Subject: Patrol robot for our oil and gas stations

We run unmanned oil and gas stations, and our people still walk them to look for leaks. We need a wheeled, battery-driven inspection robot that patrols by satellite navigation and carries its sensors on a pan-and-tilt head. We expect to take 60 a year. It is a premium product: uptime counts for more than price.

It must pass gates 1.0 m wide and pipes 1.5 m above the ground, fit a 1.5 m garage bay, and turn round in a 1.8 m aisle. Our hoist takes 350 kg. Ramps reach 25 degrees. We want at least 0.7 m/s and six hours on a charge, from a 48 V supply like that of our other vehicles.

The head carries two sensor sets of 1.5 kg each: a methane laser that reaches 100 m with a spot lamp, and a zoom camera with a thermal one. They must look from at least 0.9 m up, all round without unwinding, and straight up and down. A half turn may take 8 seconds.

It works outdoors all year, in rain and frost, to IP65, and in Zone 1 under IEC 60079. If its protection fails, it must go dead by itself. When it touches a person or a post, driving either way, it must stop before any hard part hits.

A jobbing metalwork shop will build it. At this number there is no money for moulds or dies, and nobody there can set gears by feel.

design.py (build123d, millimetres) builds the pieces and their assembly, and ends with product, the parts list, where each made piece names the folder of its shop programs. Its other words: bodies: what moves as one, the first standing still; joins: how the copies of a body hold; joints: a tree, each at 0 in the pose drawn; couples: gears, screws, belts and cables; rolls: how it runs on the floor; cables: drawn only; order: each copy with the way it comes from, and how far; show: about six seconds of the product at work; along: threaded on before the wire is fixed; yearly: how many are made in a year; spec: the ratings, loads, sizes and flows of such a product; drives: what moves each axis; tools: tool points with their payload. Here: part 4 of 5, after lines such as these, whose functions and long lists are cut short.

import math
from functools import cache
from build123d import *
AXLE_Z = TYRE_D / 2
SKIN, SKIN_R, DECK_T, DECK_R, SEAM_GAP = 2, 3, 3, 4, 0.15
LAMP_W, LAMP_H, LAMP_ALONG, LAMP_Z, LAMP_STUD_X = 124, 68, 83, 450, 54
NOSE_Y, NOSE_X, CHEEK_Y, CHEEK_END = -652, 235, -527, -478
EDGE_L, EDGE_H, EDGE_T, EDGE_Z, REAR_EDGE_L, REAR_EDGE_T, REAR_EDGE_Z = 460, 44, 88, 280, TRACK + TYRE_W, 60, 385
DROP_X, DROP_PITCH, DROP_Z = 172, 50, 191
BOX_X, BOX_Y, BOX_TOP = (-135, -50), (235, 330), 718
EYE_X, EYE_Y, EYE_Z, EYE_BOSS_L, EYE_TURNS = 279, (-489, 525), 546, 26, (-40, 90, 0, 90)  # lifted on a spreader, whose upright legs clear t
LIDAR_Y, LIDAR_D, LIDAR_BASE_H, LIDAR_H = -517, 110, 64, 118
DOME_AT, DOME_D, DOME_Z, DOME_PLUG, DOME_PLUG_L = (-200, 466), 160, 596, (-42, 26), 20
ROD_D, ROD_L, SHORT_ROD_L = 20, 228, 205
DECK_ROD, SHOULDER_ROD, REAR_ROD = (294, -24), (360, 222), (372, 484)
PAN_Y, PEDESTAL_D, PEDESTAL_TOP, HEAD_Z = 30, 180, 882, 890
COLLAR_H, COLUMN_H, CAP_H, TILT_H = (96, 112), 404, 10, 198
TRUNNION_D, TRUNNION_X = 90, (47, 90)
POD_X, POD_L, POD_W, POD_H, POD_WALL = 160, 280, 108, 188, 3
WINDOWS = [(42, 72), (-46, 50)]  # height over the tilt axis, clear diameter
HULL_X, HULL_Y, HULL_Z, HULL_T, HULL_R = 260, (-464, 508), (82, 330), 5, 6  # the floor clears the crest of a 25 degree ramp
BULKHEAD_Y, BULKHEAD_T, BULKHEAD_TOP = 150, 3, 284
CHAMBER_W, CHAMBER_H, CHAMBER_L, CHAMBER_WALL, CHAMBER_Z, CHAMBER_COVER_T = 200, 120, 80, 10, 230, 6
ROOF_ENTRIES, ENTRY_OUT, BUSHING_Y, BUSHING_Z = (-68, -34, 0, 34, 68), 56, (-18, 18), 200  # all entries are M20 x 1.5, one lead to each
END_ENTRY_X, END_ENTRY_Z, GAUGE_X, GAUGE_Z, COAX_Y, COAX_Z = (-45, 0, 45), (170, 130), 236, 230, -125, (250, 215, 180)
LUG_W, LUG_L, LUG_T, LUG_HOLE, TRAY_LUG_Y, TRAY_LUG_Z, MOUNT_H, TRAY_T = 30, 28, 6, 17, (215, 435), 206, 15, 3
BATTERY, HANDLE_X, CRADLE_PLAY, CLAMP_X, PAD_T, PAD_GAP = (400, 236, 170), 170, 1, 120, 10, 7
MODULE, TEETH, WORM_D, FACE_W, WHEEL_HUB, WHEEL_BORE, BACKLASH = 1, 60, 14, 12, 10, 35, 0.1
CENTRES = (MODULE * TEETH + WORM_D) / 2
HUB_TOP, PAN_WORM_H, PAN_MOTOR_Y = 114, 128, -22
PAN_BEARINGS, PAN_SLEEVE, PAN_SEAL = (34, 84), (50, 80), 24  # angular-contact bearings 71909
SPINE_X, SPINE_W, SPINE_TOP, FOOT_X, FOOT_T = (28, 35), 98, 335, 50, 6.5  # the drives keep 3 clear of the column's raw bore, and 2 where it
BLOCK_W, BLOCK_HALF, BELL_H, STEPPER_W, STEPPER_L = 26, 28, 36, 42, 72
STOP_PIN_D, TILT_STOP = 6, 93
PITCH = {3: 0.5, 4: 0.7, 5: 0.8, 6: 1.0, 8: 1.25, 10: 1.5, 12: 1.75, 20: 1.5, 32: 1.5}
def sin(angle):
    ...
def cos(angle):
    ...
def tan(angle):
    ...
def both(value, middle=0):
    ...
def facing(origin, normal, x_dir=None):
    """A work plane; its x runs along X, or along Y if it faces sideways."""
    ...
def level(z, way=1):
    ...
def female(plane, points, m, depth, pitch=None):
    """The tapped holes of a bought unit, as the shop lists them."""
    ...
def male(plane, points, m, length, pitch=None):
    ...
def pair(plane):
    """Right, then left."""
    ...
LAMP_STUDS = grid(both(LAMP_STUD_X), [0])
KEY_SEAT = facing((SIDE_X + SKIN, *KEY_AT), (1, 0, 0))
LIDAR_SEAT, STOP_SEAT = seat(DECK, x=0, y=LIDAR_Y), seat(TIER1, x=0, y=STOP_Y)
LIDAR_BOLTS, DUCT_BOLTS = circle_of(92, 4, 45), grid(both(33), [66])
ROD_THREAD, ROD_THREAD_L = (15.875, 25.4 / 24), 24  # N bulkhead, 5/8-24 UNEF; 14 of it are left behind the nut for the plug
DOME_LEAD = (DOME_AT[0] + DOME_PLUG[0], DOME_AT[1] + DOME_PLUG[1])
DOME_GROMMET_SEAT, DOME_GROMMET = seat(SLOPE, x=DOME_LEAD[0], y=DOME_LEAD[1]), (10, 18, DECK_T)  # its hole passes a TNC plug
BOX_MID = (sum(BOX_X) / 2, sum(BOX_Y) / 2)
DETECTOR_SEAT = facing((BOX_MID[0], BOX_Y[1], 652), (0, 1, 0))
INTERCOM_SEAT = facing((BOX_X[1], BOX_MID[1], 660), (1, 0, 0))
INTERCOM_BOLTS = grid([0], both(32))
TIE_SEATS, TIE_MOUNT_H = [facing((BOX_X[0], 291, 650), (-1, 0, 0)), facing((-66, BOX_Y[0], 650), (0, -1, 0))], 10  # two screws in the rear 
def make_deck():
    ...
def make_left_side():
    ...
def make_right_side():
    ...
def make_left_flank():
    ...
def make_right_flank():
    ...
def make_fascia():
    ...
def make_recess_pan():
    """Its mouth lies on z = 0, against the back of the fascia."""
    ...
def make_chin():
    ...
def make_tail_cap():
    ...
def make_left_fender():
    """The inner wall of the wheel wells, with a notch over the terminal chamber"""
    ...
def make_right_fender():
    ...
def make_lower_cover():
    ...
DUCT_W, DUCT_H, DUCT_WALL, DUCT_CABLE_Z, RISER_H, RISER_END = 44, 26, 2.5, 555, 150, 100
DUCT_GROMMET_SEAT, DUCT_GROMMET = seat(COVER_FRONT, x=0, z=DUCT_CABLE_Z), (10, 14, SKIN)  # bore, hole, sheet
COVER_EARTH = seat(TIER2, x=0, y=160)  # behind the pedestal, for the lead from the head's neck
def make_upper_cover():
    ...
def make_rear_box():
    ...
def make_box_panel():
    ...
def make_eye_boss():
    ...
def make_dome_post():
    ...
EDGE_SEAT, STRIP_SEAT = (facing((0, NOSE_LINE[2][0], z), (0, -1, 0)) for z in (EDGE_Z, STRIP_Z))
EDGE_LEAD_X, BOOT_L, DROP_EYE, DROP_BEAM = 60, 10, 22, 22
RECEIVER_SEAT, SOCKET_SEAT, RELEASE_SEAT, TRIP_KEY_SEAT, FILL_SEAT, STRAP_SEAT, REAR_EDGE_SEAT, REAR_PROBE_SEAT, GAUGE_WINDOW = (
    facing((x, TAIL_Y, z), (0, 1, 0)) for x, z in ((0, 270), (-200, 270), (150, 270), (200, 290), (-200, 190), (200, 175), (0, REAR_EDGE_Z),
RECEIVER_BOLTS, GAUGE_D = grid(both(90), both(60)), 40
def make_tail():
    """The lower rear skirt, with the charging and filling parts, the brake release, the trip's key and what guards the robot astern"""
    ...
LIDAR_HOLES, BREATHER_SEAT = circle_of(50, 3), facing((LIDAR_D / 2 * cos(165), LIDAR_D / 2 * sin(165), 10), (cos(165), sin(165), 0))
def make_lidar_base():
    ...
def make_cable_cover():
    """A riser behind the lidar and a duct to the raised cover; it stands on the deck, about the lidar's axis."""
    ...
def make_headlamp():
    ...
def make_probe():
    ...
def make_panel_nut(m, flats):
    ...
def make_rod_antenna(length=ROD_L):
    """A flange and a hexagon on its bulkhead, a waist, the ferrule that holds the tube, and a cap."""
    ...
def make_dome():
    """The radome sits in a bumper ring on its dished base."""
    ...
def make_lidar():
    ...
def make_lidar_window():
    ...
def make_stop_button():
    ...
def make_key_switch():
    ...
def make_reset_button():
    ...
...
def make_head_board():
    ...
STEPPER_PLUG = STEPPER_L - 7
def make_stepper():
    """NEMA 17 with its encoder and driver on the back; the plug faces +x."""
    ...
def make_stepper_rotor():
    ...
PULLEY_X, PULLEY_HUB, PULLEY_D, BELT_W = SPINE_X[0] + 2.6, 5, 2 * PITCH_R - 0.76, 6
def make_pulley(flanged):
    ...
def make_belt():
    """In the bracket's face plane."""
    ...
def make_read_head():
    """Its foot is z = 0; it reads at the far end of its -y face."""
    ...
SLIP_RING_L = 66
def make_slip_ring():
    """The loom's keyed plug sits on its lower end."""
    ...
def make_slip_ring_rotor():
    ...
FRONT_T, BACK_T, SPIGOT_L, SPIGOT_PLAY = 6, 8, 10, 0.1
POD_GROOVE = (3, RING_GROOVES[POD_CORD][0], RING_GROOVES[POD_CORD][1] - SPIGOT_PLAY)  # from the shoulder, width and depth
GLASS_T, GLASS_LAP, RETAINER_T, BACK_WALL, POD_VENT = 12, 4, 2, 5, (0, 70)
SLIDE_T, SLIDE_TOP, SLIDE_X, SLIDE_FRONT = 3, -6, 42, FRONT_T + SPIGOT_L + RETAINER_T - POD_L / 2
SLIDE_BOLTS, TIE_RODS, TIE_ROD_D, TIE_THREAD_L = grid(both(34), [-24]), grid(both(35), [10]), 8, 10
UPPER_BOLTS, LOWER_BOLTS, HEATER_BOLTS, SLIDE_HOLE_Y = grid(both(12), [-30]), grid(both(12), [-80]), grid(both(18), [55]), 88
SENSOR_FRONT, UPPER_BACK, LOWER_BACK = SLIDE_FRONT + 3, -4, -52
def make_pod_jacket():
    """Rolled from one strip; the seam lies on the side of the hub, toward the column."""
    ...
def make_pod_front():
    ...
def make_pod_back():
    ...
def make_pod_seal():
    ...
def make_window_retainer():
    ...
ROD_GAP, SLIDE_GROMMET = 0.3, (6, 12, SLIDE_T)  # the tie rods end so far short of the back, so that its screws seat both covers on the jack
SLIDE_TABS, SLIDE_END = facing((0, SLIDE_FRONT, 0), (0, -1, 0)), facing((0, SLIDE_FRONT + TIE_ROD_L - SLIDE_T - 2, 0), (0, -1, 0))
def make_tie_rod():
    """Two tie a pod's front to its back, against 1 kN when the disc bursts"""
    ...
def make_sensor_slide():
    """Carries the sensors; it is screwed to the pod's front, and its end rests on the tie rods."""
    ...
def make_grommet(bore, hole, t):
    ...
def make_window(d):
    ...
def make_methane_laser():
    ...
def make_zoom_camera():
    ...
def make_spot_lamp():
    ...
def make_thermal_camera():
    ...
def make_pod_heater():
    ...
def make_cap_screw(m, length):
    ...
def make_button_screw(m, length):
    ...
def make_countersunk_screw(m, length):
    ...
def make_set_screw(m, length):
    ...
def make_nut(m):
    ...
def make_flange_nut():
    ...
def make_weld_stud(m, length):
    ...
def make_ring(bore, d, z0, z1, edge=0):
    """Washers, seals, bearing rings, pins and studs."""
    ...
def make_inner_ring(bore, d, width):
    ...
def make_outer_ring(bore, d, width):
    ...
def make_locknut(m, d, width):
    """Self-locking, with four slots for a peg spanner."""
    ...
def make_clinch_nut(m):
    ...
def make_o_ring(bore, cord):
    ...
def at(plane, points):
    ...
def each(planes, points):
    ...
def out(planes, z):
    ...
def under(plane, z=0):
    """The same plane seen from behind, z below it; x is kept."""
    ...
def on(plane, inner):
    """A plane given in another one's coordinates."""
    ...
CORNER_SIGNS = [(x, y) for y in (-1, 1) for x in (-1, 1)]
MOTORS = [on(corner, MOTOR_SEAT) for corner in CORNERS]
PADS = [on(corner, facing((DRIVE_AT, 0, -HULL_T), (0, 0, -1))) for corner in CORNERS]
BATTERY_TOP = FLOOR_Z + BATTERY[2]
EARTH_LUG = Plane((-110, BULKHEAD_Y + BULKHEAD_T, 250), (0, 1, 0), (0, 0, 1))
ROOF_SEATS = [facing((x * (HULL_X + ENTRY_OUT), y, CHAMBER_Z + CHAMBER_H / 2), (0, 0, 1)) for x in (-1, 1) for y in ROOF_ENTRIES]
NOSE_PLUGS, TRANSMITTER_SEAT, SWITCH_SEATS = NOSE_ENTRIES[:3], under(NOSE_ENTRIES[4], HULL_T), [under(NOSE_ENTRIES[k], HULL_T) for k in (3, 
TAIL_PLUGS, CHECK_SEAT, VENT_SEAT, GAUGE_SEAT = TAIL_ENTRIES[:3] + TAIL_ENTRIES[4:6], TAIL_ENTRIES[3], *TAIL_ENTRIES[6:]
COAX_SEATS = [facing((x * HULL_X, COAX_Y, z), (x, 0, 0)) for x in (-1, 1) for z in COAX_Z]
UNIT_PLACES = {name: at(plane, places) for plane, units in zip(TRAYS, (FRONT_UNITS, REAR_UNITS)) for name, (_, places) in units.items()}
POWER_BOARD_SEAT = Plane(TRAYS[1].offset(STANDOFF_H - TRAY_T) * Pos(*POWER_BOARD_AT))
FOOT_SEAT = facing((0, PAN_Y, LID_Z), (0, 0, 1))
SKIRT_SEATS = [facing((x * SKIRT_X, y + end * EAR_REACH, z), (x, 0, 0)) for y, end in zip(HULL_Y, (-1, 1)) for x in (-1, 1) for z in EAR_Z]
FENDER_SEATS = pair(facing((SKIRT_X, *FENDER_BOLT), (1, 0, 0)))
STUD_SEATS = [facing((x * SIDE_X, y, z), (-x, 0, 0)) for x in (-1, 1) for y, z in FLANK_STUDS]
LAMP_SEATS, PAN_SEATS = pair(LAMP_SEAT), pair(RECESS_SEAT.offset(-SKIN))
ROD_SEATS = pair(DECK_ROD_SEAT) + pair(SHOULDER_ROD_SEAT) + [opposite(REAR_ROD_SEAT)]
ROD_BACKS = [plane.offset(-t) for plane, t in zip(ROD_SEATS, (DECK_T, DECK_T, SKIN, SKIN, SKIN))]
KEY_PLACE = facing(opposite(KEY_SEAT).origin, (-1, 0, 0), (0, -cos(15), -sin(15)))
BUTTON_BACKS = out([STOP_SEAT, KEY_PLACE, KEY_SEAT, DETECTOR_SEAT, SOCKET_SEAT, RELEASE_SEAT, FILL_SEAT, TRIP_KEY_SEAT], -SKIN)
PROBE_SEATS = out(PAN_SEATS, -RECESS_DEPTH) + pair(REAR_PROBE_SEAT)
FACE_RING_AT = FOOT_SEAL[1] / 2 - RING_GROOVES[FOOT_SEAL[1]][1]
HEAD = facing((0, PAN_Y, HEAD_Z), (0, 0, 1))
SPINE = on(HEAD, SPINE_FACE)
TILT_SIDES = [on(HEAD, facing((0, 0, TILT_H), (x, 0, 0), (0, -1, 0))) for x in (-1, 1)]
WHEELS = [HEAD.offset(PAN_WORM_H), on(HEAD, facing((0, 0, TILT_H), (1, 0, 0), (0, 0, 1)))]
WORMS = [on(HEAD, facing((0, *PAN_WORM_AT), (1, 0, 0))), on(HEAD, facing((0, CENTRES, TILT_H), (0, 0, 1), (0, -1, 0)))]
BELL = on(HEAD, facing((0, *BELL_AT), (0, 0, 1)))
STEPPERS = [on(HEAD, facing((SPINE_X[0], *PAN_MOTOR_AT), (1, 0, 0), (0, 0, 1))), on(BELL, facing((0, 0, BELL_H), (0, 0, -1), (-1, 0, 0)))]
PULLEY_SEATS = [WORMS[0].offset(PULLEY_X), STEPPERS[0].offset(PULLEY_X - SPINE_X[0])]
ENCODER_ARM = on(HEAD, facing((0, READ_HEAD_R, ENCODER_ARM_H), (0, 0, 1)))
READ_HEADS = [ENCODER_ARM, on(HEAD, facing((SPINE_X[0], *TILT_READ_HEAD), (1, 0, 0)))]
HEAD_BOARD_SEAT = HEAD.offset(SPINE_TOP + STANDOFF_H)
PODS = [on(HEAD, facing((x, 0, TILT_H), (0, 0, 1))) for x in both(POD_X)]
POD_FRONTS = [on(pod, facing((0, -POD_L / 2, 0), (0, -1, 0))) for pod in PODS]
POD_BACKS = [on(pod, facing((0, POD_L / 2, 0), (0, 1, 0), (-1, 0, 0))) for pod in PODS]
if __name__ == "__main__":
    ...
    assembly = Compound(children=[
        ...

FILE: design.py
        make_tail(),  # Tail-1
        *[p * make_button_screw(8, 16) for p in SKIRT_SEATS],  # Skirt screw
        RECEIVER_SEAT * make_receiver(),  # Charging receiver-1
        *[p * make_button_screw(6, 12) for p in at(under(RECEIVER_SEAT, SKIN), RECEIVER_BOLTS)],  # Receiver screw
        SOCKET_SEAT * make_charge_socket(),  # Charging socket-1
        REAR_EDGE_SEAT * make_bumper_edge(REAR_EDGE_T, REAR_EDGE_L),  # Rear edge-1
        RELEASE_SEAT * make_reset_button(),  # Release button-1
        TRIP_KEY_SEAT * make_trip_key(),  # Trip key-1
        FILL_SEAT * make_filling_coupling(),  # Filling coupling-1
        facing(STRAP_SEAT.origin, (0, 1, 0), (-1, 0, 0)) * make_earth_strap(),  # Earthing strap-1
        STRAP_SEAT.offset(3) * make_button_screw(6, 14),  # Strap screw-1
        under(STRAP_SEAT, SKIN) * make_nut(6),  # Strap nut-1
        # Shell
        make_deck(),  # Deck-1
        make_right_side(),  # Right side-1
        make_left_side(),  # Left side-1
        make_fascia(),  # Fascia-1
        *[p * make_recess_pan() for p in PAN_SEATS],  # Recess pan
        make_chin(),  # Chin-1
        make_tail_cap(),  # Tail cap-1
        make_right_fender(),  # Right fender-1
        make_left_fender(),  # Left fender-1
        make_lower_cover(),  # Lower cover-1
        make_upper_cover(),  # Upper cover-1
        under(COVER_EARTH, SKIN) * make_clinch_nut(5),  # Cover nut-1
        COVER_EARTH * make_button_screw(5, 10),  # Cover earthing screw-1
        make_rear_box(),  # Rear box-1
        make_box_panel(),  # Box panel-1
        *[p * make_eye_boss() for p in at(level(EYE_Z), POSTS)],  # Eye boss
        Pos(*DOME_AT, DOME_Z) * make_dome_post(),  # Dome post-1
        *[under(p, 2 * SKIN) * make_clinch_nut(6) for p in FENDER_SEATS],  # Fender nut
        *[p * make_button_screw(6, 10) for p in FENDER_SEATS],  # Fender screw
        make_right_flank(),  # Right flank-1
        make_left_flank(),  # Left flank-1
        *[p * make_weld_stud(6, 15) for p in STUD_SEATS],  # Flank stud
        *[p * make_flange_nut() for p in out(STUD_SEATS, SKIN)],  # Flank nut
        *[p * Rot(0, 0, turn) * make_eye_bolt() for p, turn in zip(at(level(EYE_Z), POSTS), EYE_TURNS)],  # Eye bolt
        *[p * make_headlamp() for p in LAMP_SEATS],  # Headlamp
        *[p * make_nut(4) for p in each([under(seat, SKIN) for seat in LAMP_SEATS], LAMP_STUDS)],  # Lamp nut
        *[p * make_probe() for p in PROBE_SEATS],  # Ultrasonic probe
        *[p * make_panel_nut(18, 24) for p in out(PROBE_SEATS, -SKIN)],  # Probe nut
        *[p * make_rod_antenna() for p in ROD_SEATS[:4]],  # Rod antenna
        ROD_SEATS[4] * make_rod_antenna(SHORT_ROD_L),  # Short antenna-1
        *[p * make_ring(17, 30, 0, 3) for p in out(ROD_BACKS, -3)],  # Antenna washer
        *[p * make_panel_nut(ROD_THREAD[0], 19) for p in out(ROD_BACKS, -3)],  # Antenna nut
        Pos(*DOME_AT, DOME_Z) * make_dome(),  # Dome antenna-1
        DOME_GROMMET_SEAT * make_grommet(*DOME_GROMMET),  # Dome grommet-1
        STOP_SEAT * make_stop_button(),  # Stop button-1
        KEY_PLACE * make_key_switch(),  # Key switch-1
        KEY_SEAT * make_reset_button(),  # Reset button-1
        DETECTOR_SEAT * make_gas_detector(),  # Gas detector-1
        on(DETECTOR_SEAT, SPARE_ENTRY) * make_blanking_plug(),  # Blanking plug-2
        *[p * make_panel_nut(22, 27) for p in BUTTON_BACKS],  # Panel nut
        BEACON_AT * make_beacon(),  # Beacon-1
        BEACON_AT * make_beacon_lens(),  # Beacon lens-1
        INTERCOM_SEAT.offset(-SKIN) * make_intercom(),  # Intercom-1
        *[p * make_button_screw(4, 10) for p in at(INTERCOM_SEAT, INTERCOM_BOLTS)],  # Intercom screw
        *[p * make_tie_mount() for p in out(TIE_SEATS, -SKIN)],  # Tie mount
        *[p * make_button_screw(4, 8) for p in TIE_SEATS],  # Tie screw
        LIDAR_SEAT * make_lidar_base(),  # Lidar base-1
        on(LIDAR_SEAT, BREATHER_SEAT) * make_cap_screw(5, 10),  # Breather screw-1
        LIDAR_SEAT.offset(LIDAR_BASE_H) * make_lidar(),  # Lidar-1
        LIDAR_SEAT.offset(LIDAR_BASE_H) * make_lidar_window(),  # Lidar window-1
        *[p * make_cap_screw(5, 12) for p in at(under(LIDAR_SEAT, 6 - LIDAR_BASE_H), LIDAR_HOLES)],  # Lidar screw
        *[p * make_cap_screw(5, 12) for p in at(under(LIDAR_SEAT, DECK_T), LIDAR_BOLTS)],  # Lidar base screw
        LIDAR_SEAT * make_cable_cover(),  # Cable cover-1
        *[under(LIDAR_SEAT, DECK_T) * Pos(x, -y) * make_clinch_nut(5) for x, y in DUCT_BOLTS],  # Deck nut
        DUCT_GROMMET_SEAT * make_grommet(*DUCT_GROMMET),  # Cover grommet-1
        *[p * make_button_screw(5, 10) for p in at(LIDAR_SEAT.offset(4), DUCT_BOLTS)],  # Cable cover screw
        # Pedestal and pan base
        FOOT_SEAT * make_pedestal_foot(),  # Pedestal foot-1
        FOOT_SEAT.offset(FACE_RING_AT) * make_o_ring(*FOOT_SEAL),  # Foot O-ring-1
        FOOT_SEAT.offset(PEDESTAL_FOOT_T) * make_pedestal(),  # Pedestal-1
        Pos(0, PAN_Y, PEDESTAL_TOP) * make_pedestal_ring(),  # Pedestal ring-1
        Pos(0, PAN_Y, PEDESTAL_TOP - FACE_RING_AT) * make_o_ring(*HEAD_SEAL),  # Head O-ring-1
        *[p * make_cap_screw(8, 20) for p in at(FOOT_SEAT.offset(PEDESTAL_FOOT_T), FOOT_BOLTS)],  # Pedestal screw
        HEAD * make_head_flange(),  # Head flange-1
        *[p * make_button_screw(6, 20) for p in at(HEAD, HEAD_BOLTS)],  # Head screw
        HEAD * make_neck(),  # Neck-1
        *[p * make_cap_screw(4, 6) for p in [on(HEAD, NECK_SCREWS[0]), *at(HEAD.offset(ARM_H + ARM_T), [ARM_EARTH]), on(HEAD, NECK_SCREWS[1])]],  # Earthing screw
        HEAD * make_spindle(),  # Spindle-1
        HEAD.offset(-FACE_RING_AT) * make_o_ring(*BASE_SEAL),  # Spindle O-ring-1
        *[p * make_cap_screw(8, 20) for p in at(under(HEAD, 11), BASE_BOLTS)],  # Spindle screw
        HEAD.offset(-4) * make_slip_ring(),  # Slip ring-1
        HEAD.offset(-4) * make_slip_ring_rotor(),  # Slip ring rotor-1
        *[p * make_cap_screw(4, 10) for p in at(under(HEAD, 7), SLIP_RING_BOLTS)],  # Slip ring screw
        HEAD * make_cable_tube(),  # Cable tube-1
        *[HEAD.offset(z) * make_inner_ring(SPINDLE_D, PAN_BEARING_D, PAN_BEARING_W) for z in PAN_BEARINGS],  # Pan bearing inner ring
        *[HEAD.offset(z) * make_outer_ring(SPINDLE_D, PAN_BEARING_D, PAN_BEARING_W) for z in PAN_BEARINGS],  # Pan bearing outer ring
        HEAD.offset(PAN_BEARINGS[1] + PAN_BEARING_W) * make_locknut(SPINDLE_D, 62, 12.3),  # Pan locknut-1
        # Head
        HEAD * make_pan_hub(),  # Pan hub-1
        HEAD * make_pan_flame_sleeve(),  # Pan flame sleeve-1
        HEAD.offset(PAN_SEAL) * make_ring(55, PAN_BEARING_D, 0, 8, 0.5),  # Pan seal-1
        HEAD.offset(HUB_RING_H) * make_o_ring(124, 2),  # Hub O-ring-1
        *[p * make_worm_wheel() for p in WHEELS],  # Worm wheel
        *[on(p, key_seat(WHEEL_BORE / 2, WHEEL_KEY_AT)) * make_key(HEAD_KEY) for p in WHEELS],  # Wheel key
        on(WHEELS[0], WHEEL_SCREW) * make_set_screw(4, 5),  # Wheel set screw-1
        *[p * make_ring(WHEEL_HUB_D + 0.05, ENCODER_RING_D, 0, 3) for p in out(WHEELS, FACE_W / 2)],  # Encoder ring
        HEAD * make_drive_bracket(),  # Drive bracket-1
        *[p * make_cap_screw(5, 16) for p in at(HEAD.offset(HUB_TOP + FOOT_T), SPINE_BOLTS)],  # Bracket screw
        *[p * make_ring(0, DOWEL_D, 0, 16, 0.5) for p in at(HEAD.offset(HUB_TOP + FOOT_T - 16), SPINE_DOWELS) + at(SPINE.offset(-16), shifted(BELL_DOWELS, BELL_AT))],  # Bracket dowel
        TILT_SIDES[1] * make_wheel_cradle(),  # Wheel cradle-1
        *[p * make_worm_block() for p in WORMS],  # Worm block
        *[p * make_ring(13, 18.9, -WORM_SHIM, 0) for p in out(WORMS, WORM_BEARINGS[0])],  # Worm shim
        *[p * make_worm() for p in WORMS],  # Worm
        *[p.offset(z) * make_inner_ring(8, 19, 6) for p in WORMS for z in WORM_BEARINGS],  # Worm bearing inner ring
        *[p.offset(z) * make_outer_ring(8, 19, 6) for p in WORMS for z in WORM_BEARINGS],  # Worm bearing outer ring
        *[p * make_cap_screw(3, 10) for p in each(out(WORMS, BLOCK_HALF + BELL_FLOOR), BLOCK_BOLTS)],  # Block screw
        *[p * make_stepper() for p in STEPPERS],  # Stepper
        *[p * Rot(0, 0, turn) * make_stepper_rotor() for p, turn in zip(STEPPERS, (0, -90))],  # Stepper rotor
        *[p * make_cap_screw(3, 10) for p in at(SPINE, shifted(STEPPER_BOLTS, PAN_MOTOR_AT))],  # Pan motor screw
        *[p * make_cap_screw(3, 16) for p in at(STEPPERS[1].offset(BELL_GRIP), STEPPER_BOLTS)],  # Tilt motor screw
        PULLEY_SEATS[0] * make_pulley(flanged=False),  # Worm pulley-1
        PULLEY_SEATS[1] * make_pulley(flanged=True),  # Motor pulley-1
        *[on(p, key_seat(6, PULLEY_HUB / 2, 180)) * make_set_screw(3, 4) for p in PULLEY_SEATS],  # Pulley set screw
        SPINE.offset(PULLEY_X + PULLEY_HUB + 0.3 - SPINE_X[1]) * make_belt(),  # Belt-1
        BELL * make_motor_bell(),  # Motor bell-1
        *[p * make_cap_screw(4, 16) for p in at(SPINE, shifted(BELL_BOLTS, BELL_AT))],  # Bell screw
        BELL * make_shaft_coupling(),  # Shaft coupling-1
        *[on(BELL, key_seat(6, z, 90)) * make_set_screw(3, 4) for z in COUPLING_SCREWS],  # Shaft set screw
        ENCODER_ARM * make_encoder_arm(),  # Encoder arm-1
        *[p * make_read_head() for p in READ_HEADS],  # Read head
        *[p * make_cap_screw(3, 12) for p in each(out(READ_HEADS, ARM_T), READ_HEAD_BOLTS)],  # Read head screw
        HEAD.offset(ARM_H) * make_cable_arm(),  # Cable arm-1
        *[p * make_cap_screw(3, 12) for p in at(SPINE, ARM_SCREWS)],  # Arm screw
        on(HEAD.offset(ARM_H), ARM_TIP) * make_set_screw(3, 4),  # Tube set screw-1
        HEAD * make_column(),  # Column-1
        *[on(HEAD, p) * make_countersunk_screw(5, 20) for p in COLLAR_SCREWS],  # Collar screw
        *[p * make_trunnion() for p in TILT_SIDES],  # Trunnion
        *[p * make_bearing_carrier() for p in TILT_SIDES],  # Bearing carrier
        *[p * make_o_ring(52, 2) for p in out(TILT_SIDES, CARRIER_RING_AT)],  # Carrier O-ring
        *[p * make_button_screw(4, 12) for p in each(out(TILT_SIDES, CARRIER_FLANGE[1]), CARRIER_BOLTS)],  # Carrier screw
        *[p * make_ring(0, STOP_PIN_D, 0, 24, 0.6) for p in each(out(TILT_SIDES, POD_HUB_FACE - 25), STOP_DOWEL)],  # Stop dowel
        *[p * make_outer_ring(TILT_SHAFT_D, TILT_BEARING_D, TILT_BEARING_W) for p in out(TILT_SIDES, TRUNNION_X[0])],  # Tilt bearing outer ring
        *[p * make_inner_ring(TILT_SHAFT_D, TILT_BEARING_D, TILT_BEARING_W) for p in out(TILT_SIDES, TRUNNION_X[0])],  # Tilt bearing inner ring
        *[p * make_ring(HUB_NOSE, TILT_SEAL[0], -TILT_SEAL[1], 0, 0.5) for p in out(TILT_SIDES, TRUNNION_X[1])],  # Tilt seal
        HEAD.offset(SPINE_TOP) * make_board_plate(),  # Board plate-1
        *[p * make_button_screw(3, 8) for p in at(HEAD.offset(SPINE_TOP + PLATE_T), PLATE_BOLTS)],  # Plate screw
        HEAD_BOARD_SEAT * make_head_board(),  # Head board-1
        HEAD.offset(COLUMN_H) * make_cap(),  # Cap-1
        HEAD.offset(COLUMN_H - RING_GROOVE / 2) * make_o_ring(127, 2),  # Cap O-ring-1

        # Pods
        TILT_SIDES[1] * make_tilt_shaft(),  # Tilt shaft-1
        TILT_SIDES[1] * make_tilt_spacer(),  # Tilt spacer-1
        *[p * make_ring(TILT_SHAFT_D + 0.1, 35, 0, TILT_SHIM) for p in out(TILT_SIDES, SHIM_AT)],  # Tilt shim
        *[on(p, key_seat(TILT_SHAFT_D / 2, POD_KEY_AT)) * make_key(POD_KEY) for p in TILT_SIDES],  # Pod key
        *[p * make_pod_hub() for p in TILT_SIDES],  # Pod hub
        *[p * make_ring(0, STOP_PIN_D, 0, 16, 0.6) for p in each(out(TILT_SIDES, POD_HUB_FACE - 6.5), STOP_PIN)],  # Stop pin
        *[on(p, POD_SCREW) * make_cap_screw(5, 12) for p in TILT_SIDES],  # Pod screw
        *[p * Rot(0, turn, 0) * make_pod_jacket() for p, turn in zip(PODS, (180, 0))],  # Pod jacket
        *[p * make_pod_front() for p in POD_FRONTS],  # Pod front
        *[p * make_pod_back() for p in POD_BACKS],  # Pod back
        *[p.offset(-t - POD_GROOVE[0] - POD_GROOVE[1] / 2) * make_pod_seal() for ends, t in ((POD_FRONTS, FRONT_T), (POD_BACKS, BACK_T)) for p in ends],  # Pod O-ring
        *[p * make_window(WINDOWS[0][1]) for p in each(out(POD_FRONTS, GLASS_T - FRONT_T - SPIGOT_L), [(0, WINDOWS[0][0])])],  # Large window
        POD_FRONTS[0].offset(GLASS_T - FRONT_T - SPIGOT_L) * Pos(0, WINDOWS[1][0]) * make_window(WINDOWS[1][1]),  # Lamp window-1
        POD_FRONTS[1].offset(GLASS_T - FRONT_T - SPIGOT_L) * Pos(0, WINDOWS[1][0]) * make_window(WINDOWS[1][1]),  # Germanium window-1
        *[on(p, SLIDE_TABS) * make_window_retainer() for p in PODS],  # Window retainer
        *[p * make_sensor_slide() for p in PODS],  # Sensor slide
        *[p * make_grommet(*SLIDE_GROMMET) for p in each(out(PODS, SLIDE_TOP), [(0, SLIDE_HOLE_Y)])],  # Grommet
        *[on(p, facing((x, SLIDE_FRONT + SLIDE_T, z), (0, 1, 0))) * make_cap_screw(4, 12) for p in PODS for x, z in SLIDE_BOLTS],  # Slide screw
        *[on(p, facing((x, SLIDE_FRONT, z), (0, 1, 0))) * make_tie_rod() for p in PODS for x, z in TIE_RODS],  # Tie rod
        *[p * make_button_screw(5, 12) for p in each(POD_BACKS, TIE_RODS)],  # Pod back screw
        *[p * make_vent_screw() for p in each(POD_BACKS, [POD_VENT]) + [HEAD.offset(COLUMN_H + CAP_H)]],  # Vent screw
        PODS[0] * make_methane_laser(),  # Methane laser-1
        PODS[0] * make_spot_lamp(),  # Spot lamp-1
        PODS[1] * make_zoom_camera(),  # Zoom camera-1
        PODS[1] * make_thermal_camera(),  # Thermal camera-1
        *[p * make_pod_heater() for p in PODS],  # Pod heater
        *[p * make_cap_screw(4, 10) for p in each(out(PODS, SLIDE_TOP), LOWER_BOLTS)],  # Lower sensor screw
        *[under(p, SLIDE_T - SLIDE_TOP) * Pos(x, -y) * make_cap_screw(4, 10) for p in PODS for x, y in UPPER_BOLTS + HEATER_BOLTS],  # Upper sensor screw
    ])


# ======================================================================== Cables

def waypoint(body, point, way):
    return [body, [round(v, 2) for v in point], [round(v, 4) for v in way]]


def run(d, body, points):
    """A cable's way along straight stretches, bent round each corner at 3.3 diameters."""
    points = list(map(Vector, points))
    ways = [(b - a).normalized() for a, b in zip(points, points[1:])]
    through = [(points[0], ways[0])]
    for corner, before, after in zip(points[1:], ways, ways[1:]):
        short = max(3.3 * d * tan(before.get_angle(after) / 2), 2)
        through += [(corner - before * short, before), (corner + after * short, after)]
    return [waypoint(body, p, way) for p, way in through + [(points[-1], ways[-1])]]


def cable(d, colour, *points, body="chassis"):
    return {"d": d, "finish": colour + " rubber", "through": run(d, body, points)}


def lifted(point, z):
    return Vector(*list(point)[:2], z)


def jumper(d, colour, start, end, z):
    """From one upright socket over to another, at height z."""
    return cable(d, colour, start, lifted(start, z), lifted(end, z), end)


def socket(name, along, copy=0):
    """A socket on a unit of the trays; along runs from -1 to 1 over its row."""
    length, _, height = UNITS[name][0]
    return (UNIT_PLACES[name][copy] * Pos(along * (length / 2 - 12), 0, height + 6)).position


def local(plane, *point):
    return plane.from_local_coords(point)


BRANCHES, BRANCH_X, BRANCH_PITCH, BRANCH_Y = ("computer", "network", "navigation", "controls", "stop", "head", "head motors"), -42, 13, 4  # each plug stands behind its fuse
POWER_PLUGS = {name: (BRANCH_X + BRANCH_PITCH * k, BRANCH_Y) for k, name in enumerate(BRANCHES)}
POWER_PLUGS |= {"deck": (BRANCH_X + BRANCH_PITCH * (len(BRANCHES) + 0.5), BRANCH_Y), "supply": (-62, 10), "lamp signal": (20, -14)}
HEAD_PLUGS = {"supply": (-36, 23), "data": (-26, -1), "left pod": (-36, -2), "right pod": (-36, -20.5), "motor supply": (-12, -20),
              "tilt motor": (-14, 37), "pan motor": (-14, -37), "tilt encoder": (12, 37), "pan encoder": (12, -37)}
BIGHT_X, BIGHT_Z, BIGHT_OUT = 130, (372, 408, 444), 295  # each lead of the shell lies in a bight on the lid, so that the shell lifts 300 while wired
SAFE = "light blue"  # the colour of an intrinsically safe lead
LOOM_R, LOOM_Z, LOOM_TURNS = (4.5, 50), (380, 800), 3  # the head's loom is coiled in the pedestal, so that the head lifts 300 to unplug it


def power_plug(name, offset=0):
    x, y = POWER_PLUGS[name]
    return local(POWER_BOARD_SEAT, x + offset, y, BOARD_T)


def battery_plug(x):
    return Vector(x, sum(BATTERY_PLUG[0]) / 2, BATTERY_TOP + BATTERY_PLUG[1])


def drive_cables(k):
    """Supply, return, CAN, brake release and the safety relay's lead to a servo drive, and from it the motor's power with its brake, and the encoder."""
    (side, end), face, leads = CORNER_SIGNS[k], PADS[k].offset(LUG_T + 44), []
    for d, colour, y, z, x, top, source in ((5, "red", 0, 24, 180, 316, socket("Drive fuse block", -0.3 + 0.4 * k)), (5, "black", 9, 24, 187, 310, socket("Fuse block", 0.2 + 0.14 * k)),
                                            (4, "violet", 0, -24, 168, 306, socket("Motion controller", -0.9 + 0.15 * k)), (4, "brown", 9, -24, 174, 302, socket("Brake release unit", -0.3 + 0.4 * k)),
                                            (4, "yellow", -9, -24, 162, 324, socket("Safety relay", 0.1 + 0.12 * k))):
        plug, gap = face.origin + Vector(0, -end * y, z), end * (BULKHEAD_Y + 22)
        leads.append(cable(d, colour, plug, (side * x, plug.Y, plug.Z), (side * x, gap, plug.Z), (side * x, gap, top), lifted(source, top), source))
    for d, colour, along in zip((8, 6), ("orange", "green"), MOTOR_PLUGS):
        plug = local(MOTORS[k], 44, 0, -along)
        leads.append(cable(d, colour, plug, (face.origin.X, plug.Y, plug.Z)))
    return leads


def into(plane, depth, approach=40):
    """The last stretch, square into the back of a panel device."""
    return plane.offset(-depth - approach).origin, plane.offset(-depth).origin


def bight(x, y, end):
    """In over the lid from x, and out again as far as end."""
    inner, (low, high, _) = math.copysign(BIGHT_X, x), BIGHT_Z
    return (x, y, low), (inner, y, low), (inner, y, high), (math.copysign(end, x), y, high)


def deck_cable(k, entry, colour, *points, end=BIGHT_OUT):
    """A connector's tail down to the terminal strip, and the lead from its plug to a device of the shell."""
    seat = ROOF_SEATS[k * len(ROOF_ENTRIES) + entry]
    x, y, _ = seat.origin
    rise = [(math.copysign(end, x), y, BIGHT_Z[2])] * (end == BIGHT_OUT)
    return [cable(5, colour, local(seat, 0, 0, -ENTRY_L), (x, y, CHAMBER_Z - CHAMBER_H / 2 + CHAMBER_WALL + TERMINAL_H)),
            cable(5, colour, local(seat, 0, 0, CONNECTOR_H), *bight(x, y, end), *rise, *points)]


def antenna_cable(k, row, end, target, *points):
    """Coaxial from the antenna to its feed-through, and from there to the receiver or the router."""
    side, seat = (-1, 1)[k], COAX_SEATS[k * len(COAX_Z) + row]
    inner, outer, z, top = side * (208 - 7 * row), side * (318 + 7 * row), COAX_Z[row], 298 + 6 * row
    return [cable(5, "black", local(seat, 0, 0, COAX_ENDS[1]), (outer, COAX_Y, z), (outer, COAX_Y, z + 35), *bight(outer, -82 - 8 * row, end), *points),
            cable(5, "black", local(seat, 0, 0, COAX_ENDS[0]), (inner, COAX_Y, z), (inner, COAX_Y, top), lifted(target, top), target)]


def side_cables(k):
    x = (-1, 1)[k]
    button = pair(KEY_SEAT)[k].offset(-26).origin
    return [*deck_cable(k, 0, "black", (x * 335, ROOF_ENTRIES[0], LAMP_Z), (x * 335, -510, LAMP_Z), *into(LAMP_SEATS[k], 24), end=335),
            *deck_cable(k, 1, SAFE, (x * 200, -120, BIGHT_Z[2]), *into(PROBE_SEATS[k], 36, 200)),
            *deck_cable(k, 2, SAFE, (x * 364, button.Y, 345), (x * 364, button.Y, button.Z), button, end=364),
            *antenna_cable(k, 0, DECK_ROD[0], socket("Radio router", 0.3 * x - 0.15), *into(ROD_SEATS[k], ROD_THREAD_L, 60)),
            *antenna_cable(k, 1, 345, socket("Radio router", 0.3 * x + 0.15), (x * 345, 90, 440), *into(ROD_SEATS[2 + k], ROD_THREAD_L, 47))]


def trunk(side, k, colour, end, z):
    """From a terminal strip through a potted bushing into the hull; each bushing takes two."""
    bend, y = side * (BATTERY[0] / 2 + 7), both(2.9, BUSHING_Y[k // 2])[k % 2]
    return cable(5.5, colour, (side * (HULL_X + ENTRY_OUT - 16), y, BUSHING_Z), (bend, y, BUSHING_Z), (bend, y, z), lifted(end, z), end)


def hanging(d, colour, start, end, y):
    """Between two sockets that face each other along the robot, with its slack at y."""
    return cable(d, colour, start, (start.X, y, start.Z), (end.X, y, end.Z), end)


def floor_cable(d, colour, start, target, z):
    """From an end of the hull under the tray, and up beside the bulkhead."""
    gap = math.copysign(BULKHEAD_Y + (22 if start.Z > AXLE_Z else 13), start.Y)
    return cable(d, colour, start, (start.X, gap, start.Z), (start.X, gap, z), lifted(target, z), target)


def skirt_cable(d, colour, device, seat, target, z, reach=66):
    """The lead from a device of the nose or the tail to its plug, and that connector's tail."""
    return [hanging(d, colour, device, local(seat, 0, 0, CONNECTOR_H), local(seat, 0, 0, reach).Y), floor_cable(d, colour, local(seat, 0, 0, -ENTRY_L), target, z)]


def field(k):
    """The barrier unit's k-th socket for an intrinsically safe lead."""
    return socket("Barrier unit", 0.16 + 0.12 * k)


def loom_cable(k, colour, source):
    """Through the lid, coiled up the pedestal, and into the slip ring's plug."""
    (near, swell), (low, high), steps = LOOM_R, LOOM_Z, 8 * LOOM_TURNS

    def coil(u):
        r, angle = near + swell * sin(180 * u) ** 2, 72 * k + 360 * LOOM_TURNS * u
        return Vector(r * cos(angle), PAN_Y + r * sin(angle), low + (high - low) * u)

    foot = coil(0)
    turns = [waypoint("chassis", coil(n / steps), (coil(n / steps + 0.001) - coil(n / steps)).normalized()) for n in range(1, steps)]
    lead = cable(5, colour, source, lifted(source, 314), lifted(foot, 314), foot)
    lead["through"] += turns + run(5, "chassis", [coil(1), lifted(foot, HEAD_Z - 4 - SLIP_RING_L)])
    return lead


def bonding_cables():
    """From the hull's earth lug to both trays and the barriers, from the slip ring's plug to the spindle, from the strap to the hull, and outside from the neck to the shell."""
    screw, ear, neck = Vector(*BASE_BOLTS[0]), SKIRT_SEATS[6].origin - Vector(16, 0, 0), on(HEAD, NECK_SCREWS[1])
    return [*[jumper(4, "green", local(EARTH_LUG, LUG_HOLE, 8 * end, 0), Vector(LUG_HOLE - INNER_X, end * TRAY_LUG_Y[0], TRAY_Z + 6), 300) for end in (-1, 1)],
            jumper(4, "green", local(EARTH_LUG, LUG_HOLE + 8, 0, 0), socket("Barrier unit", -1), 300),
            cable(3, "green", *[local(HEAD, p.X, p.Y, z) for p, z in ((screw.normalized() * 10, -60), (screw, -60), (screw, -19))]),
            cable(4, "green", *into(STRAP_SEAT, 11, 20)[::-1], ear - Vector(30, 0, 0), ear),
            cable(6, "black", local(neck, 0, 0, 4), local(neck, 0, 0, 20), local(neck, -58, 0, 84), local(neck, -140, 0, 84), *into(under(COVER_EARTH), 3, 50))]


def head_cable(d, colour, *points):
    return cable(d, colour, *[local(HEAD, *p) for p in points], body="head")


def to_board(name, x, y, higher=0):
    """Up beside the head board at x, y, and over its edge into a plug."""
    plug, top = HEAD_PLUGS[name], SPINE_TOP + 44 + higher
    return (x, y, top), (*plug, top), (*plug, SPINE_TOP + STANDOFF_H + BOARD_T)


def pod_cable(k):
    """Down from the head board, through the tilt shaft's window and out of its end."""
    side, name = (-1, 1)[k], ("right pod", "left pod")[k]
    x, y = CABLE_WINDOW[0] - side * 8, side * 2.4
    down = run(4, "head", [local(HEAD, *p) for p in (*to_board(name, -54, 18 * k)[::-1], (-54, 18 * k, TILT_H + 110), (-40 + 3 * k, 10, TILT_H + 80), (-40 + 3 * k, 10, TILT_H + 68))])
    inside = [(x, y, TILT_H + 26), (x, y, TILT_H), (side * (POD_X - 14), y, TILT_H), (side * (POD_X - 14), HEATER_BOLTS[0][1] - 15, TILT_H)]
    return {"d": 4, "finish": "grey rubber", "through": down + run(4, "pods", [local(HEAD, *p) for p in inside])}


def sensor_cables(pod):
    y, upper, lower = HEATER_BOLTS[0][1], WINDOWS[0][0], WINDOWS[1][0]
    return [cable(4, "blue", *[local(pod, *p) for p in ((0, y, SLIDE_TOP + 16), (0, y, upper), (0, UPPER_BACK, upper))], body="pods"),
            cable(4, "blue", *[local(pod, *p) for p in ((0, y + 15, 7), (0, SLIDE_HOLE_Y, 7), (0, SLIDE_HOLE_Y, lower), (0, LOWER_BACK, lower))], body="pods")]


# Rails; a lead holds all the cores of its device, but the 48 V mains and the drives' supplies are single cores
#   48 V: battery (50 Ah, 100 A peak) > 80 A fuse > contactors 1 and 2 in series (16 mm2) > drive fuse block, 25 A for each lead (red, 4 mm2) > four servo drives, 10 A each and limited to 16 A
#     > the fuse block's minus bar (black) > battery. With contactor 1 closed, the precharge unit fills the drives through 22 ohms across contactor 2, and lets that close after 0.5 s
#   24 V: converter (48 V from the 15 A fuse, 15 A out) > power board, with a fuse for each branch: computer and fan 3 A, network 1 A, navigation 1 A, controls and barriers 2 A, stop circuit
#     with contactors and brakes 3 A, head 4 A, head motors 4 A, deck 2 A, lamps 2 A
#   Charging: receiver and socket > charging relay, open in both poles unless a charger feeds it, so that their leads are dead on patrol > a 20 A fuse each in the fuse block (2.5 mm2)
#     > the battery's management board, which reports it to the computer; that holds the drives off
#   Earth (green): strap > hull > earth lug > both trays, the barrier unit, and the loom > spindle, and through the slip ring > the head's bracket; the pods touch it through their bearings; neck > shell (black)
# Outside the nitrogen
#   Light blue leads are intrinsically safe. Those of probes, drop sensors, contact edges, stop and reset buttons and intercom end on the barrier unit, 50 from its other sockets;
#     those of key switch, trip key, release button and pressure switches on the pressure trip. The antennas' leads pass the isolators in their feed-throughs
#   Lidar, gas detector, beacon, charging socket and all connectors are flameproof; headlamps and charging receiver are potted; the side chambers hold only increased-safety terminals
# Loads and signals
#   Servo motors and their brakes: the drive's motor and brake outputs (orange); their encoders: the drive's feedback input (green); drives: CAN from the motion controller (violet)
#   Stop button and both contact edges, through their barriers: the safety relay (yellow); reset button: its reset input. Its contacts carry both safe-torque-off channels and the brakes' 24 V
#     to each wheel drive (yellow), hold both contactors, and carry the 24 V of the head's motors (orange). A stop so takes the torque off all six drives and the current off the brakes at once,
#     whatever the DC links hold; the worms lock, and the signal contact tells the motion controller
#   Pressure trip: it is fed from inside the battery's potting, and holds the cut-offs of the battery and of the brake release unit's cells closed (grey); the key switch opens the battery's. If either pressure
#     switch opens it drops both and latches, also with the key switch off. Only the trip key resets it, after a new flush. A tripped robot is dead, with its brakes on, and is lifted away by its eyes
#   Release button: while it is held and the trip has not dropped, the brake release unit opens the four brakes from its own cells (brown), so that a stopped or flat robot is pushed away by hand
#   Lidar: network switch (blue trunk); headlamps and the deck's 24 V: power board (red trunks); rod antennas: radio router, and dome: RTK receiver (black, coaxial from end to end)
#   Probes and drop sensors through their barriers, pressure transmitter, and gas detector with beacon: motion controller (grey); intercom: through its barrier to the computer; inertial unit: computer, by USB
#   Head: the slip ring's 18 ways are 2 + 2 for 24 V (red), 3 + 3 for the motors' 24 V (orange), 4 for Ethernet from the switch (blue), 2 for RS485 from the computer's serial port (violet) and 2 for earth.
#     The computer commands the head board and reads the methane laser on that bus. The head board gives step and direction to the driver on each stepper, and reads their faults and both read heads;
#     one lead feeds each pod's heater and sensors, and the thermal video leaves by the zoom camera's Ethernet
CABLES = [
    jumper(8, "red", battery_plug(-36), socket("Fuse block", -0.95), 312),
    jumper(8, "black", battery_plug(-24), socket("Fuse block", -0.75), 303),
    jumper(6, "red", battery_plug(-12), socket("Fuse block", -0.55), 296),
    jumper(8, "red", socket("Fuse block", 0.9), socket("Contactor", -0.8), 312),
    jumper(8, "red", socket("Contactor", 0.8), socket("Contactor", 0, 1), 308),
    jumper(8, "red", socket("Contactor", 0.8, 1), socket("Drive fuse block", -0.8), 312),
    jumper(4, "red", socket("Contactor", -0.8, 1), socket("Precharge unit", -0.8), 296),
    jumper(4, "red", socket("Precharge unit", 0.8), socket("Drive fuse block", -0.55), 290),
    jumper(6, "red", socket("Fuse block", 0.05), socket("Converter", -0.8), 300),
    jumper(6, "red", socket("Converter", 0.3), power_plug("supply"), 300),
    *[jumper(6, "red", socket("Charging relay", 0.3 + 0.6 * k), socket("Fuse block", 0.2 * k - 0.35), 292) for k in range(2)],
    jumper(4, "yellow", socket("Safety relay", -1), socket("Contactor", 0), 322),
    jumper(4, "yellow", socket("Safety relay", -0.85), socket("Precharge unit", 0.3), 300),
    jumper(4, "yellow", socket("Precharge unit", -0.3), socket("Contactor", 0.4, 1), 302),
    jumper(5, "red", power_plug("computer"), socket("Computer", -0.2), 324),
    jumper(4, "red", socket("Computer", -0.6), socket("Fan", 0), 312),
    jumper(4, "red", power_plug("network", -2), socket("Network switch", 0.9), 326),
    jumper(4, "red", power_plug("network", 2), socket("Radio router", 0.9), 321),
    jumper(4, "red", power_plug("navigation"), socket("RTK receiver", 0.9), 329),
    jumper(4, "red", power_plug("controls", -2), socket("Motion controller", 0.9), 290),
    jumper(4, "red", power_plug("controls", 2), socket("Barrier unit", -0.6), 298),
    jumper(4, "red", power_plug("stop"), socket("Safety relay", 1), 298),
    jumper(4, "red", power_plug("controls"), socket("Brake release unit", -0.9), 306),
    jumper(5, "orange", power_plug("head motors"), socket("Safety relay", -0.45), 304),
    jumper(4, "yellow", socket("Safety relay", 0.8), socket("Motion controller", 1), 295),
    jumper(6, "yellow", socket("Barrier unit", -0.7), socket("Safety relay", -0.65), 312),
    jumper(6, "grey", socket("Barrier unit", -0.8), socket("Motion controller", -0.15), 304),
    jumper(4, "grey", socket("Barrier unit", -0.9), socket("Computer", -0.4), 318),
    jumper(5, "grey", socket("Pressure trip", -1), battery_plug(24), 308),
    jumper(4, "grey", socket("Pressure trip", -0.85), socket("Brake release unit", -0.6), 294),
    jumper(4, "grey", power_plug("lamp signal"), socket("Motion controller", 0.75), 282),
    jumper(5, "blue", socket("Computer", 0.9), socket("Network switch", -0.9), 305),
    jumper(5, "blue", socket("Radio router", -0.9), socket("Network switch", -0.6), 290),
    jumper(5, "blue", socket("Motion controller", 0.55), socket("Network switch", -0.3), 332),
    jumper(4, "grey", socket("Computer", 0.7), socket("RTK receiver", -0.9), 302),
    jumper(4, "grey", socket("Computer", 0.5), socket("Inertial unit", 0), 302),
    jumper(4, "grey", socket("Computer", 0.1), battery_plug(0), 310),
    *[floor_cable(4, SAFE, local(seat, 0, 0, SWITCH_H), socket("Pressure trip", 0.4 + 0.2 * k), 300) for k, seat in enumerate(SWITCH_SEATS)],
    floor_cable(4, "grey", local(TRANSMITTER_SEAT, 0, 0, SWITCH_H), socket("Motion controller", 0.15), 326),
    *[lead for k in range(4) for lead in drive_cables(k)], *bonding_cables(),
    trunk(-1, 0, "grey", socket("Motion controller", -0.3), 310), trunk(-1, 1, "red", power_plug("deck", -3), 300), trunk(-1, 2, SAFE, socket("Pressure trip", 0.8), 306), trunk(-1, 3, SAFE, field(0), 300),
    trunk(1, 0, "blue", socket("Network switch", 0.55), 304), trunk(1, 1, "red", power_plug("deck", 3), 312), trunk(1, 2, SAFE, field(6), 306), trunk(1, 3, SAFE, field(7), 300),
    *side_cables(0), *side_cables(1),
    *antenna_cable(0, 2, 335, socket("Radio router", 0.7), (-335, 100, 450), (-335, 420, 450), *into(ROD_SEATS[4], ROD_THREAD_L, 47)),
    *antenna_cable(1, 2, 260, socket("RTK receiver", 0), (260, -98, 460), (200, 380, 460), (*DOME_LEAD, 470), (*DOME_LEAD, DOME_Z - DOME_PLUG_L)),
    *deck_cable(0, 3, "grey", *[lifted(local(TIE_SEATS[0], 0, 0, -15), z) for z in (BIGHT_Z[2], 690)], (BOX_MID[0], 262, 690), *into(DETECTOR_SEAT, 18, 50)),
    *deck_cable(0, 4, SAFE, *[lifted(local(TIE_SEATS[1], 0, 0, -15), z) for z in (BIGHT_Z[2], 695)], (-105, 250, 695), (-105, 285, 672), (BOX_X[1] - SKIN - 22, 285, 672)),
    *deck_cable(1, 3, SAFE, (150, -130, BIGHT_Z[2]), *into(STOP_SEAT, 36, 100)),
    *deck_cable(1, 4, "blue", (130, -100, 450), (40, -180, 470), (40, -180, DUCT_CABLE_Z), (0, -290, DUCT_CABLE_Z), local(LIDAR_SEAT, 0, 80, 14),
                local(LIDAR_SEAT, 0, 80, LIDAR_BASE_H + 9), local(LIDAR_SEAT, 0, LIDAR_D / 2, LIDAR_BASE_H + 9)),
    *[lead for k, x in enumerate(both(DROP_X)) for lead in skirt_cable(5, SAFE, Vector(x, NOSE_Y + SKIN + 34, DROP_Z), NOSE_PLUGS[k], field(1 + k), 312, 110)],
    *skirt_cable(6, SAFE, local(EDGE_SEAT, EDGE_LEAD_X, 0, -BOOT_L), NOSE_PLUGS[2], field(3), 319, 90),
    *skirt_cable(6, "red", local(SOCKET_SEAT, 0, 0, -22), TAIL_PLUGS[0], socket("Charging relay", -0.9), 303),
    *skirt_cable(6, "red", local(RECEIVER_SEAT, 0, 0, -BOOT_L), TAIL_PLUGS[1], socket("Charging relay", -0.3), 319, 80),
    *skirt_cable(6, SAFE, local(REAR_EDGE_SEAT, EDGE_LEAD_X, 0, -BOOT_L), TAIL_PLUGS[2], field(5), 312, 80),
    *skirt_cable(4, SAFE, local(PROBE_SEATS[3], 0, 3, -36), TAIL_PLUGS[3], field(4), 298, 60),
    hanging(4, SAFE, *[local(seat, 0, -3, -36) for seat in PROBE_SEATS[2:]], HULL_Y[1] + 54),
    *skirt_cable(5, SAFE, local(RELEASE_SEAT, 0, 3, -26), TAIL_PLUGS[4], socket("Pressure trip", 1), 296),
    hanging(4, SAFE, *[local(seat, 0, -3, -26) for seat in (RELEASE_SEAT, TRIP_KEY_SEAT)], HULL_Y[1] + 72),
    hanging(8, "white", local(FILL_SEAT, 0, 0, -22), local(CHECK_SEAT, 0, 0, VALVE_H), HULL_Y[1] + 60),  # the nitrogen hose, and its way on to the hull's front
    cable(8, "white", local(CHECK_SEAT, 0, 0, -ENTRY_L), (END_ENTRY_X[0], 280, END_ENTRY_Z[1]), *[(-58, y, z) for y, z in ((240, END_ENTRY_Z[1]), (BULKHEAD_Y + 36, END_ENTRY_Z[1]), (BULKHEAD_Y + 36, 332), (INNER_Y[0] + 20, 332))]),
    *[loom_cable(k, *lead) for k, lead in enumerate((("orange", socket("Safety relay", -0.2)), ("red", power_plug("head")), ("green", local(EARTH_LUG, LUG_HOLE, 0, 6)),
                                                     ("violet", socket("Computer", 0.3)), ("blue", socket("Network switch", 0.25))))],
    *[head_cable(3.5, colour, (*start, 16), (*start, 164), (x, -48, 164), *to_board(name, x, -48, 5))
      for start, x, colour, name in (((-1.9, 1.9), -34, "red", "supply"), ((-1.9, -1.9), -28, "blue", "data"), ((1.9, -1.9), -22, "orange", "motor supply"))],
    head_cable(2, "green", (1.9, 1.9, 16), (1.9, 1.9, 164), (*ARM_EARTH, 164), (*ARM_EARTH, ARM_H + ARM_T + 4)),
    head_cable(4, "black", *[(SPINE_X[0] - STEPPER_PLUG, PAN_MOTOR_Y, z) for z in (PAN_MOTOR_H + 24, 312)], (10, -54, 312), *to_board("pan motor", 10, -54)),
    head_cable(4, "black", *[(*p, BELL_AT[1] + BELL_H + STEPPER_PLUG) for p in ((-24, CENTRES), (-42, 43))], *to_board("tilt motor", -42, 43)),
    head_cable(3, "grey", *[(*p, ENCODER_ARM_H - 6) for p in ((-READ_HEAD[0] / 2, READ_HEAD_R), (-20, READ_HEAD_R), (-20, -54), (22, -54))], *to_board("pan encoder", 22, -54)),
    head_cable(3, "grey", (24.5, 0, TILT_H + 40), (24.5, 10, 250), (24.5, 10, 322), (24.5, 54, 322), *to_board("tilt encoder", 24.5, 54)),
    pod_cable(0), pod_cable(1), *sensor_cables(PODS[0]), *sensor_cables(PODS[1]),
]


# ======================================================================== The product

def some(name, *numbers):
    return [f"{name}-{n}" for n in numbers]


def every(name, count, first=1):
    return some(name, *range(first, first + count))


def nth(name, k, count=1):
    """The k-th set of so many copies; k counts from 0."""
    return every(name, count, k * count + 1)


def firsts(names):
    return [f"{name}-1" for name in names.split(", ")]


def kth(k, names):
    return [f"{name}-{k + 1}" for name in names.split(", ")]


def made(material, finish, names):
    return {name: {"folder": name.lower().replace(" ", "_"), "material": material, "finish": finish} for name in names.split(", ")}


def standard(size, names, finish="stainless steel"):
    return {name: {"bought": size, "finish": finish} for name in names.split(", ")}


def bought(name, finish, grams, material="steel", threads=()):
    return {"bought": name, "finish": finish, "material": material, "grams": grams} | ({"threads": list(threads)} if threads else {})


def barrel(m, length, pitch):
    return male(level(0), [(0, 0)], m, length, pitch)


def bore_thread(m, top, length, pitch):
    return female(level(top), [(0, 0)], m, length, pitch)


def sealing_screw(kind, m, length, grams=3):
    return bought(f"sealing {kind} screw M{m} x {length}, with an O-ring under its head", "stainless steel", grams, "stainless steel", barrel(m, length, PITCH[m]))


def entry(what, grams):
    return bought(what, "nickel", grams, "brass", barrel(20, ENTRY_L, PITCH[20]))


def unit(name, what, finish, grams):
    return {name: bought(what, finish, grams, "aluminium", female(level(0, -1), unit_bolts(name), 4, 10))}


BLACK, ORANGE, POLISHED = "#17191c paint", "#e2400c paint", "polished stainless steel"
SHEET_AL, BAR_AL, MILD, INOX = "aluminium 5052-H32", "aluminium 6061-T6", "mild steel S235", "stainless steel 304"
SERVO = "servo motor 48 V 400 W, 1.27 N m, 3000 rpm, with 1.5 N m spring brake and 2500-line encoder"
GEARBOX = "right-angle planetary gearbox 60:1, size 80, 120 N m"
STEPPER = "closed-loop stepper motor NEMA 17, 24 V 2 A, 0.85 N m, with its encoder and driver built in"
WHEEL = "wheel 300 x 100, antistatic block-tread tyre on a pressed steel rim"
LIDAR, BEACON, SLIP_RING = "flameproof 16-beam lidar (Ex db op is) 24 V 10 W, 100 m", "flameproof alarm beacon (Ex db) 24 V 3 W", "flanged capsule slip ring, 18 ways of 2 A, for Ethernet, with a keyed plug"

PIECES = {
    **made("structural steel S355", BLACK, "Hull floor, Hull side, Hull end"),
    **made(MILD, BLACK, "Hull flange, Bulkhead, Lug, Drive pad, Axle boss, Terminal chamber, Battery cradle, Battery clamp"),
    **made(BAR_AL, "anodised aluminium", "Lid, Chamber cover, Floor hatch"),
    **made("rubber EPDM", "black rubber", "Cover gasket"),
    **made(SHEET_AL, "aluminium", "Front tray, Rear tray, Board plate, Sensor slide, Window retainer"),
    **made("steel C45", "black zinc-plated steel", "Cartridge, Hub, Hub washer"),
    **made("alloy steel 42CrMo4", "blackened steel", "Coupling"),
    **made("alloy steel 42CrMo4", "steel", "Axle, Worm"),
    **made("phosphor bronze", "bronze", "Wheel flame sleeve, Pan flame sleeve, Bearing carrier"),
    **made("steel DC01", BLACK, "Nose, Right cheek, Left cheek"),

    **made(SHEET_AL, BLACK, "Deck, Right side, Left side, Fascia, Recess pan, Chin, Tail cap, Tail, Right fender, Left fender, Lower cover, Upper cover, Rear box, Box panel"),
    **made(SHEET_AL, ORANGE, "Right flank, Left flank"),
    **made(BAR_AL, BLACK, "Lidar base, Eye boss, Dome post, Pedestal foot, Pedestal, Pedestal ring"),
    **made("PA12", "black plastic", "Cable cover"),
    **made(INOX, "stainless steel", "Lifting post, Spindle, Pan hub, Cable tube, Tilt shaft, Tilt spacer, Tie rod"),
    **made(INOX, POLISHED, "Head flange, Neck, Column, Cap, Trunnion, Pod hub, Pod jacket, Pod front, Pod back"),
    **made(BAR_AL, "aluminium", "Drive bracket, Worm block, Motor bell, Wheel cradle, Cable arm, Encoder arm"),
    **made("FR4", "green plastic", "Power board, Head board"),
    # Screws and studs in tapped holes are set with sealing threadlocker; the black ones are of class 12.9, the hub bolts of 10.9
    **standard("ISO4762 M3x10", "Board screw, Block screw, Pan motor screw"), **standard("ISO4762 M3x12", "Read head screw, Arm screw"),
    **standard("ISO4762 M3x16", "Tilt motor screw"), **standard("ISO4762 M4x10", "Unit screw, Slip ring screw, Lower sensor screw, Upper sensor screw"),
    **standard("ISO4762 M4x12", "Slide screw"), **standard("ISO4762 M4x16", "Bell screw"), **standard("ISO4762 M4x6", "Earthing screw"),
    **standard("ISO4762 M5x10", "Drive screw"), **standard("ISO4762 M5x12", "Lidar screw, Lidar base screw"), **standard("ISO4762 M5x16", "Chamber screw, Servo screw, Bracket screw"),
    **standard("ISO4762 M6x10", "Tray screw, Bonding screw"), **standard("ISO4762 M6x12", "Clamp screw"), **standard("ISO4762 M6x20", "Gearbox screw, Coupling screw", "blackened steel"), **standard("ISO4762 M8x20", "Lid screw, Spindle screw"),
    **standard("ISO4762 M8x25", "Cartridge screw"), **standard("ISO7380 M3x8", "Plate screw"), **standard("ISO7380 M4x8", "Tie screw"), **standard("ISO7380 M4x10", "Intercom screw"), **standard("ISO7380 M4x12", "Carrier screw"),
    **standard("ISO7380 M5x10", "Edge screw, Drop sensor screw, Cable cover screw, Cover earthing screw"), **standard("ISO7380 M6x10", "Fender screw"), **standard("ISO7380 M6x14", "Strap screw"),
    **standard("ISO7380 M6x12", "Receiver screw"), **standard("ISO7380 M8x16", "Skirt screw"),
    **standard("ISO10642 M5x20", "Collar screw"), **standard("ISO4017 M12x30", "Hub bolt", "zinc steel"), **standard("ISO4026 M3x4", "Pulley set screw, Shaft set screw, Tube set screw"),
    **standard("ISO4026 M4x5", "Wheel set screw"), **standard("ROD M10x30", "Wheel stud", "black zinc flake steel"),
    **standard("ISO7040 M10", "Wheel nut", "black zinc flake steel"), **standard("ISO7040 M6", "Strap nut"), **standard("ISO10511 M4", "Lamp nut"), **standard("ISO7089 M16", "Antenna washer"),
    **standard("STANDOFF M3x10", "Standoff"), **standard("CLINCH M6", "Fender nut"), **standard("CLINCH M5", "Deck nut, Cover nut"),
    **standard("ISO2338 5x16", "Bracket dowel"), **standard("ISO2338 6x16", "Stop pin"), **standard("ISO2338 6x24", "Stop dowel"),
    **standard("BEARING 698", "Worm bearing inner ring, Worm bearing outer ring", "steel"),
    **standard("ORING 124x2", "Hub O-ring", "black rubber"), **standard("ORING 127x2", "Cap O-ring", "black rubber"), **standard("ORING 75x2.5", "Cartridge O-ring", "black rubber"), **standard("ORING 52x2", "Carrier O-ring", "black rubber"),
    **standard("ORING 228x2.5", "Foot O-ring", "black rubber"), **standard("ORING 168x2.5", "Head O-ring", "black rubber"), **standard("ORING 100x2.5", "Spindle O-ring", "black rubber"),
    "Hatch screw": sealing_screw("button-head", 5, 12), "Pod back screw": sealing_screw("button-head", 5, 12), "Service screw": sealing_screw("button-head", 5, 14),
    "Pod screw": sealing_screw("socket", 5, 12), "Terminal screw": sealing_screw("socket", 4, 16), "Head screw": sealing_screw("button-head", 6, 20, 5), "Pedestal screw": sealing_screw("socket", 8, 20, 14),
    "Breather screw": bought("breather screw M5 x 10 with a sintered filter", "stainless steel", 3, "stainless steel", barrel(5, 10, PITCH[5])),
    "Vent screw": bought("captive bleed screw M8 x 10, with an O-ring under its head", "stainless steel", 6, "stainless steel", barrel(VENT_THREAD, 10, PITCH[VENT_THREAD])),
    "Worm shim": bought("shim ring DIN 988, 13 x 19 x 0.3", "steel", 0.4), "Tilt shim": bought("shim ring 30 x 35 x 0.5", "steel", 1), "Lock washer": bought("wedge-lock washer pair for M12", "zinc steel", 3),
    "Ear nut": bought("square weld nut DIN 928 M8", BLACK, 7, threads=bore_thread(8, 6.5, 6.5, PITCH[8])),
    "Flank nut": bought("nylon-insert flange nut DIN 6926 M6", "stainless steel", 4, "stainless steel", bore_thread(6, 9.1, 9.1, PITCH[6])),
    "Hatch O-ring": bought("O-ring 455 x 3.5 EPDM", "black rubber", 16, "rubber EPDM"), "Lid O-ring": bought("O-ring 950 x 5 EPDM", "black rubber", 68, "rubber EPDM"),
    "Battery pad": bought("self-adhesive EPDM foam strip 30 x 10", "black rubber", 10, "foam"), "Edge trim": bought("clip-on edge trim for 3 mm sheet", "black plastic", 20, "PVC"),
    "Cover grommet": bought("snap-in grommet for a hole of 14 in 2 mm sheet", "black rubber", 1, "rubber EPDM"),
    "Dome grommet": bought("snap-in grommet for a hole of 18 in 3 mm sheet", "black rubber", 2, "rubber EPDM"), "Lid grommet": bought("snap-in grommet for a hole of 40 in 10 mm plate", "black rubber", 9, "rubber EPDM"),
    "Tie mount": bought("cable tie mount with an M4 insert", "black plastic", 2, "PA6", bore_thread(4, 0, 7, PITCH[4])),
    "Flank stud": bought("weld stud M6 x 15, aluminium", "aluminium", 1, "aluminium", male(level(15), [(0, 0)], 6, 14)), "Grommet": bought("snap-in grommet for a hole of 12 in 3 mm sheet", "black rubber", 1, "rubber EPDM"),
    "Pod O-ring": bought("O-ring 147 x 3.5 FKM", "black rubber", 8, "rubber FKM"),
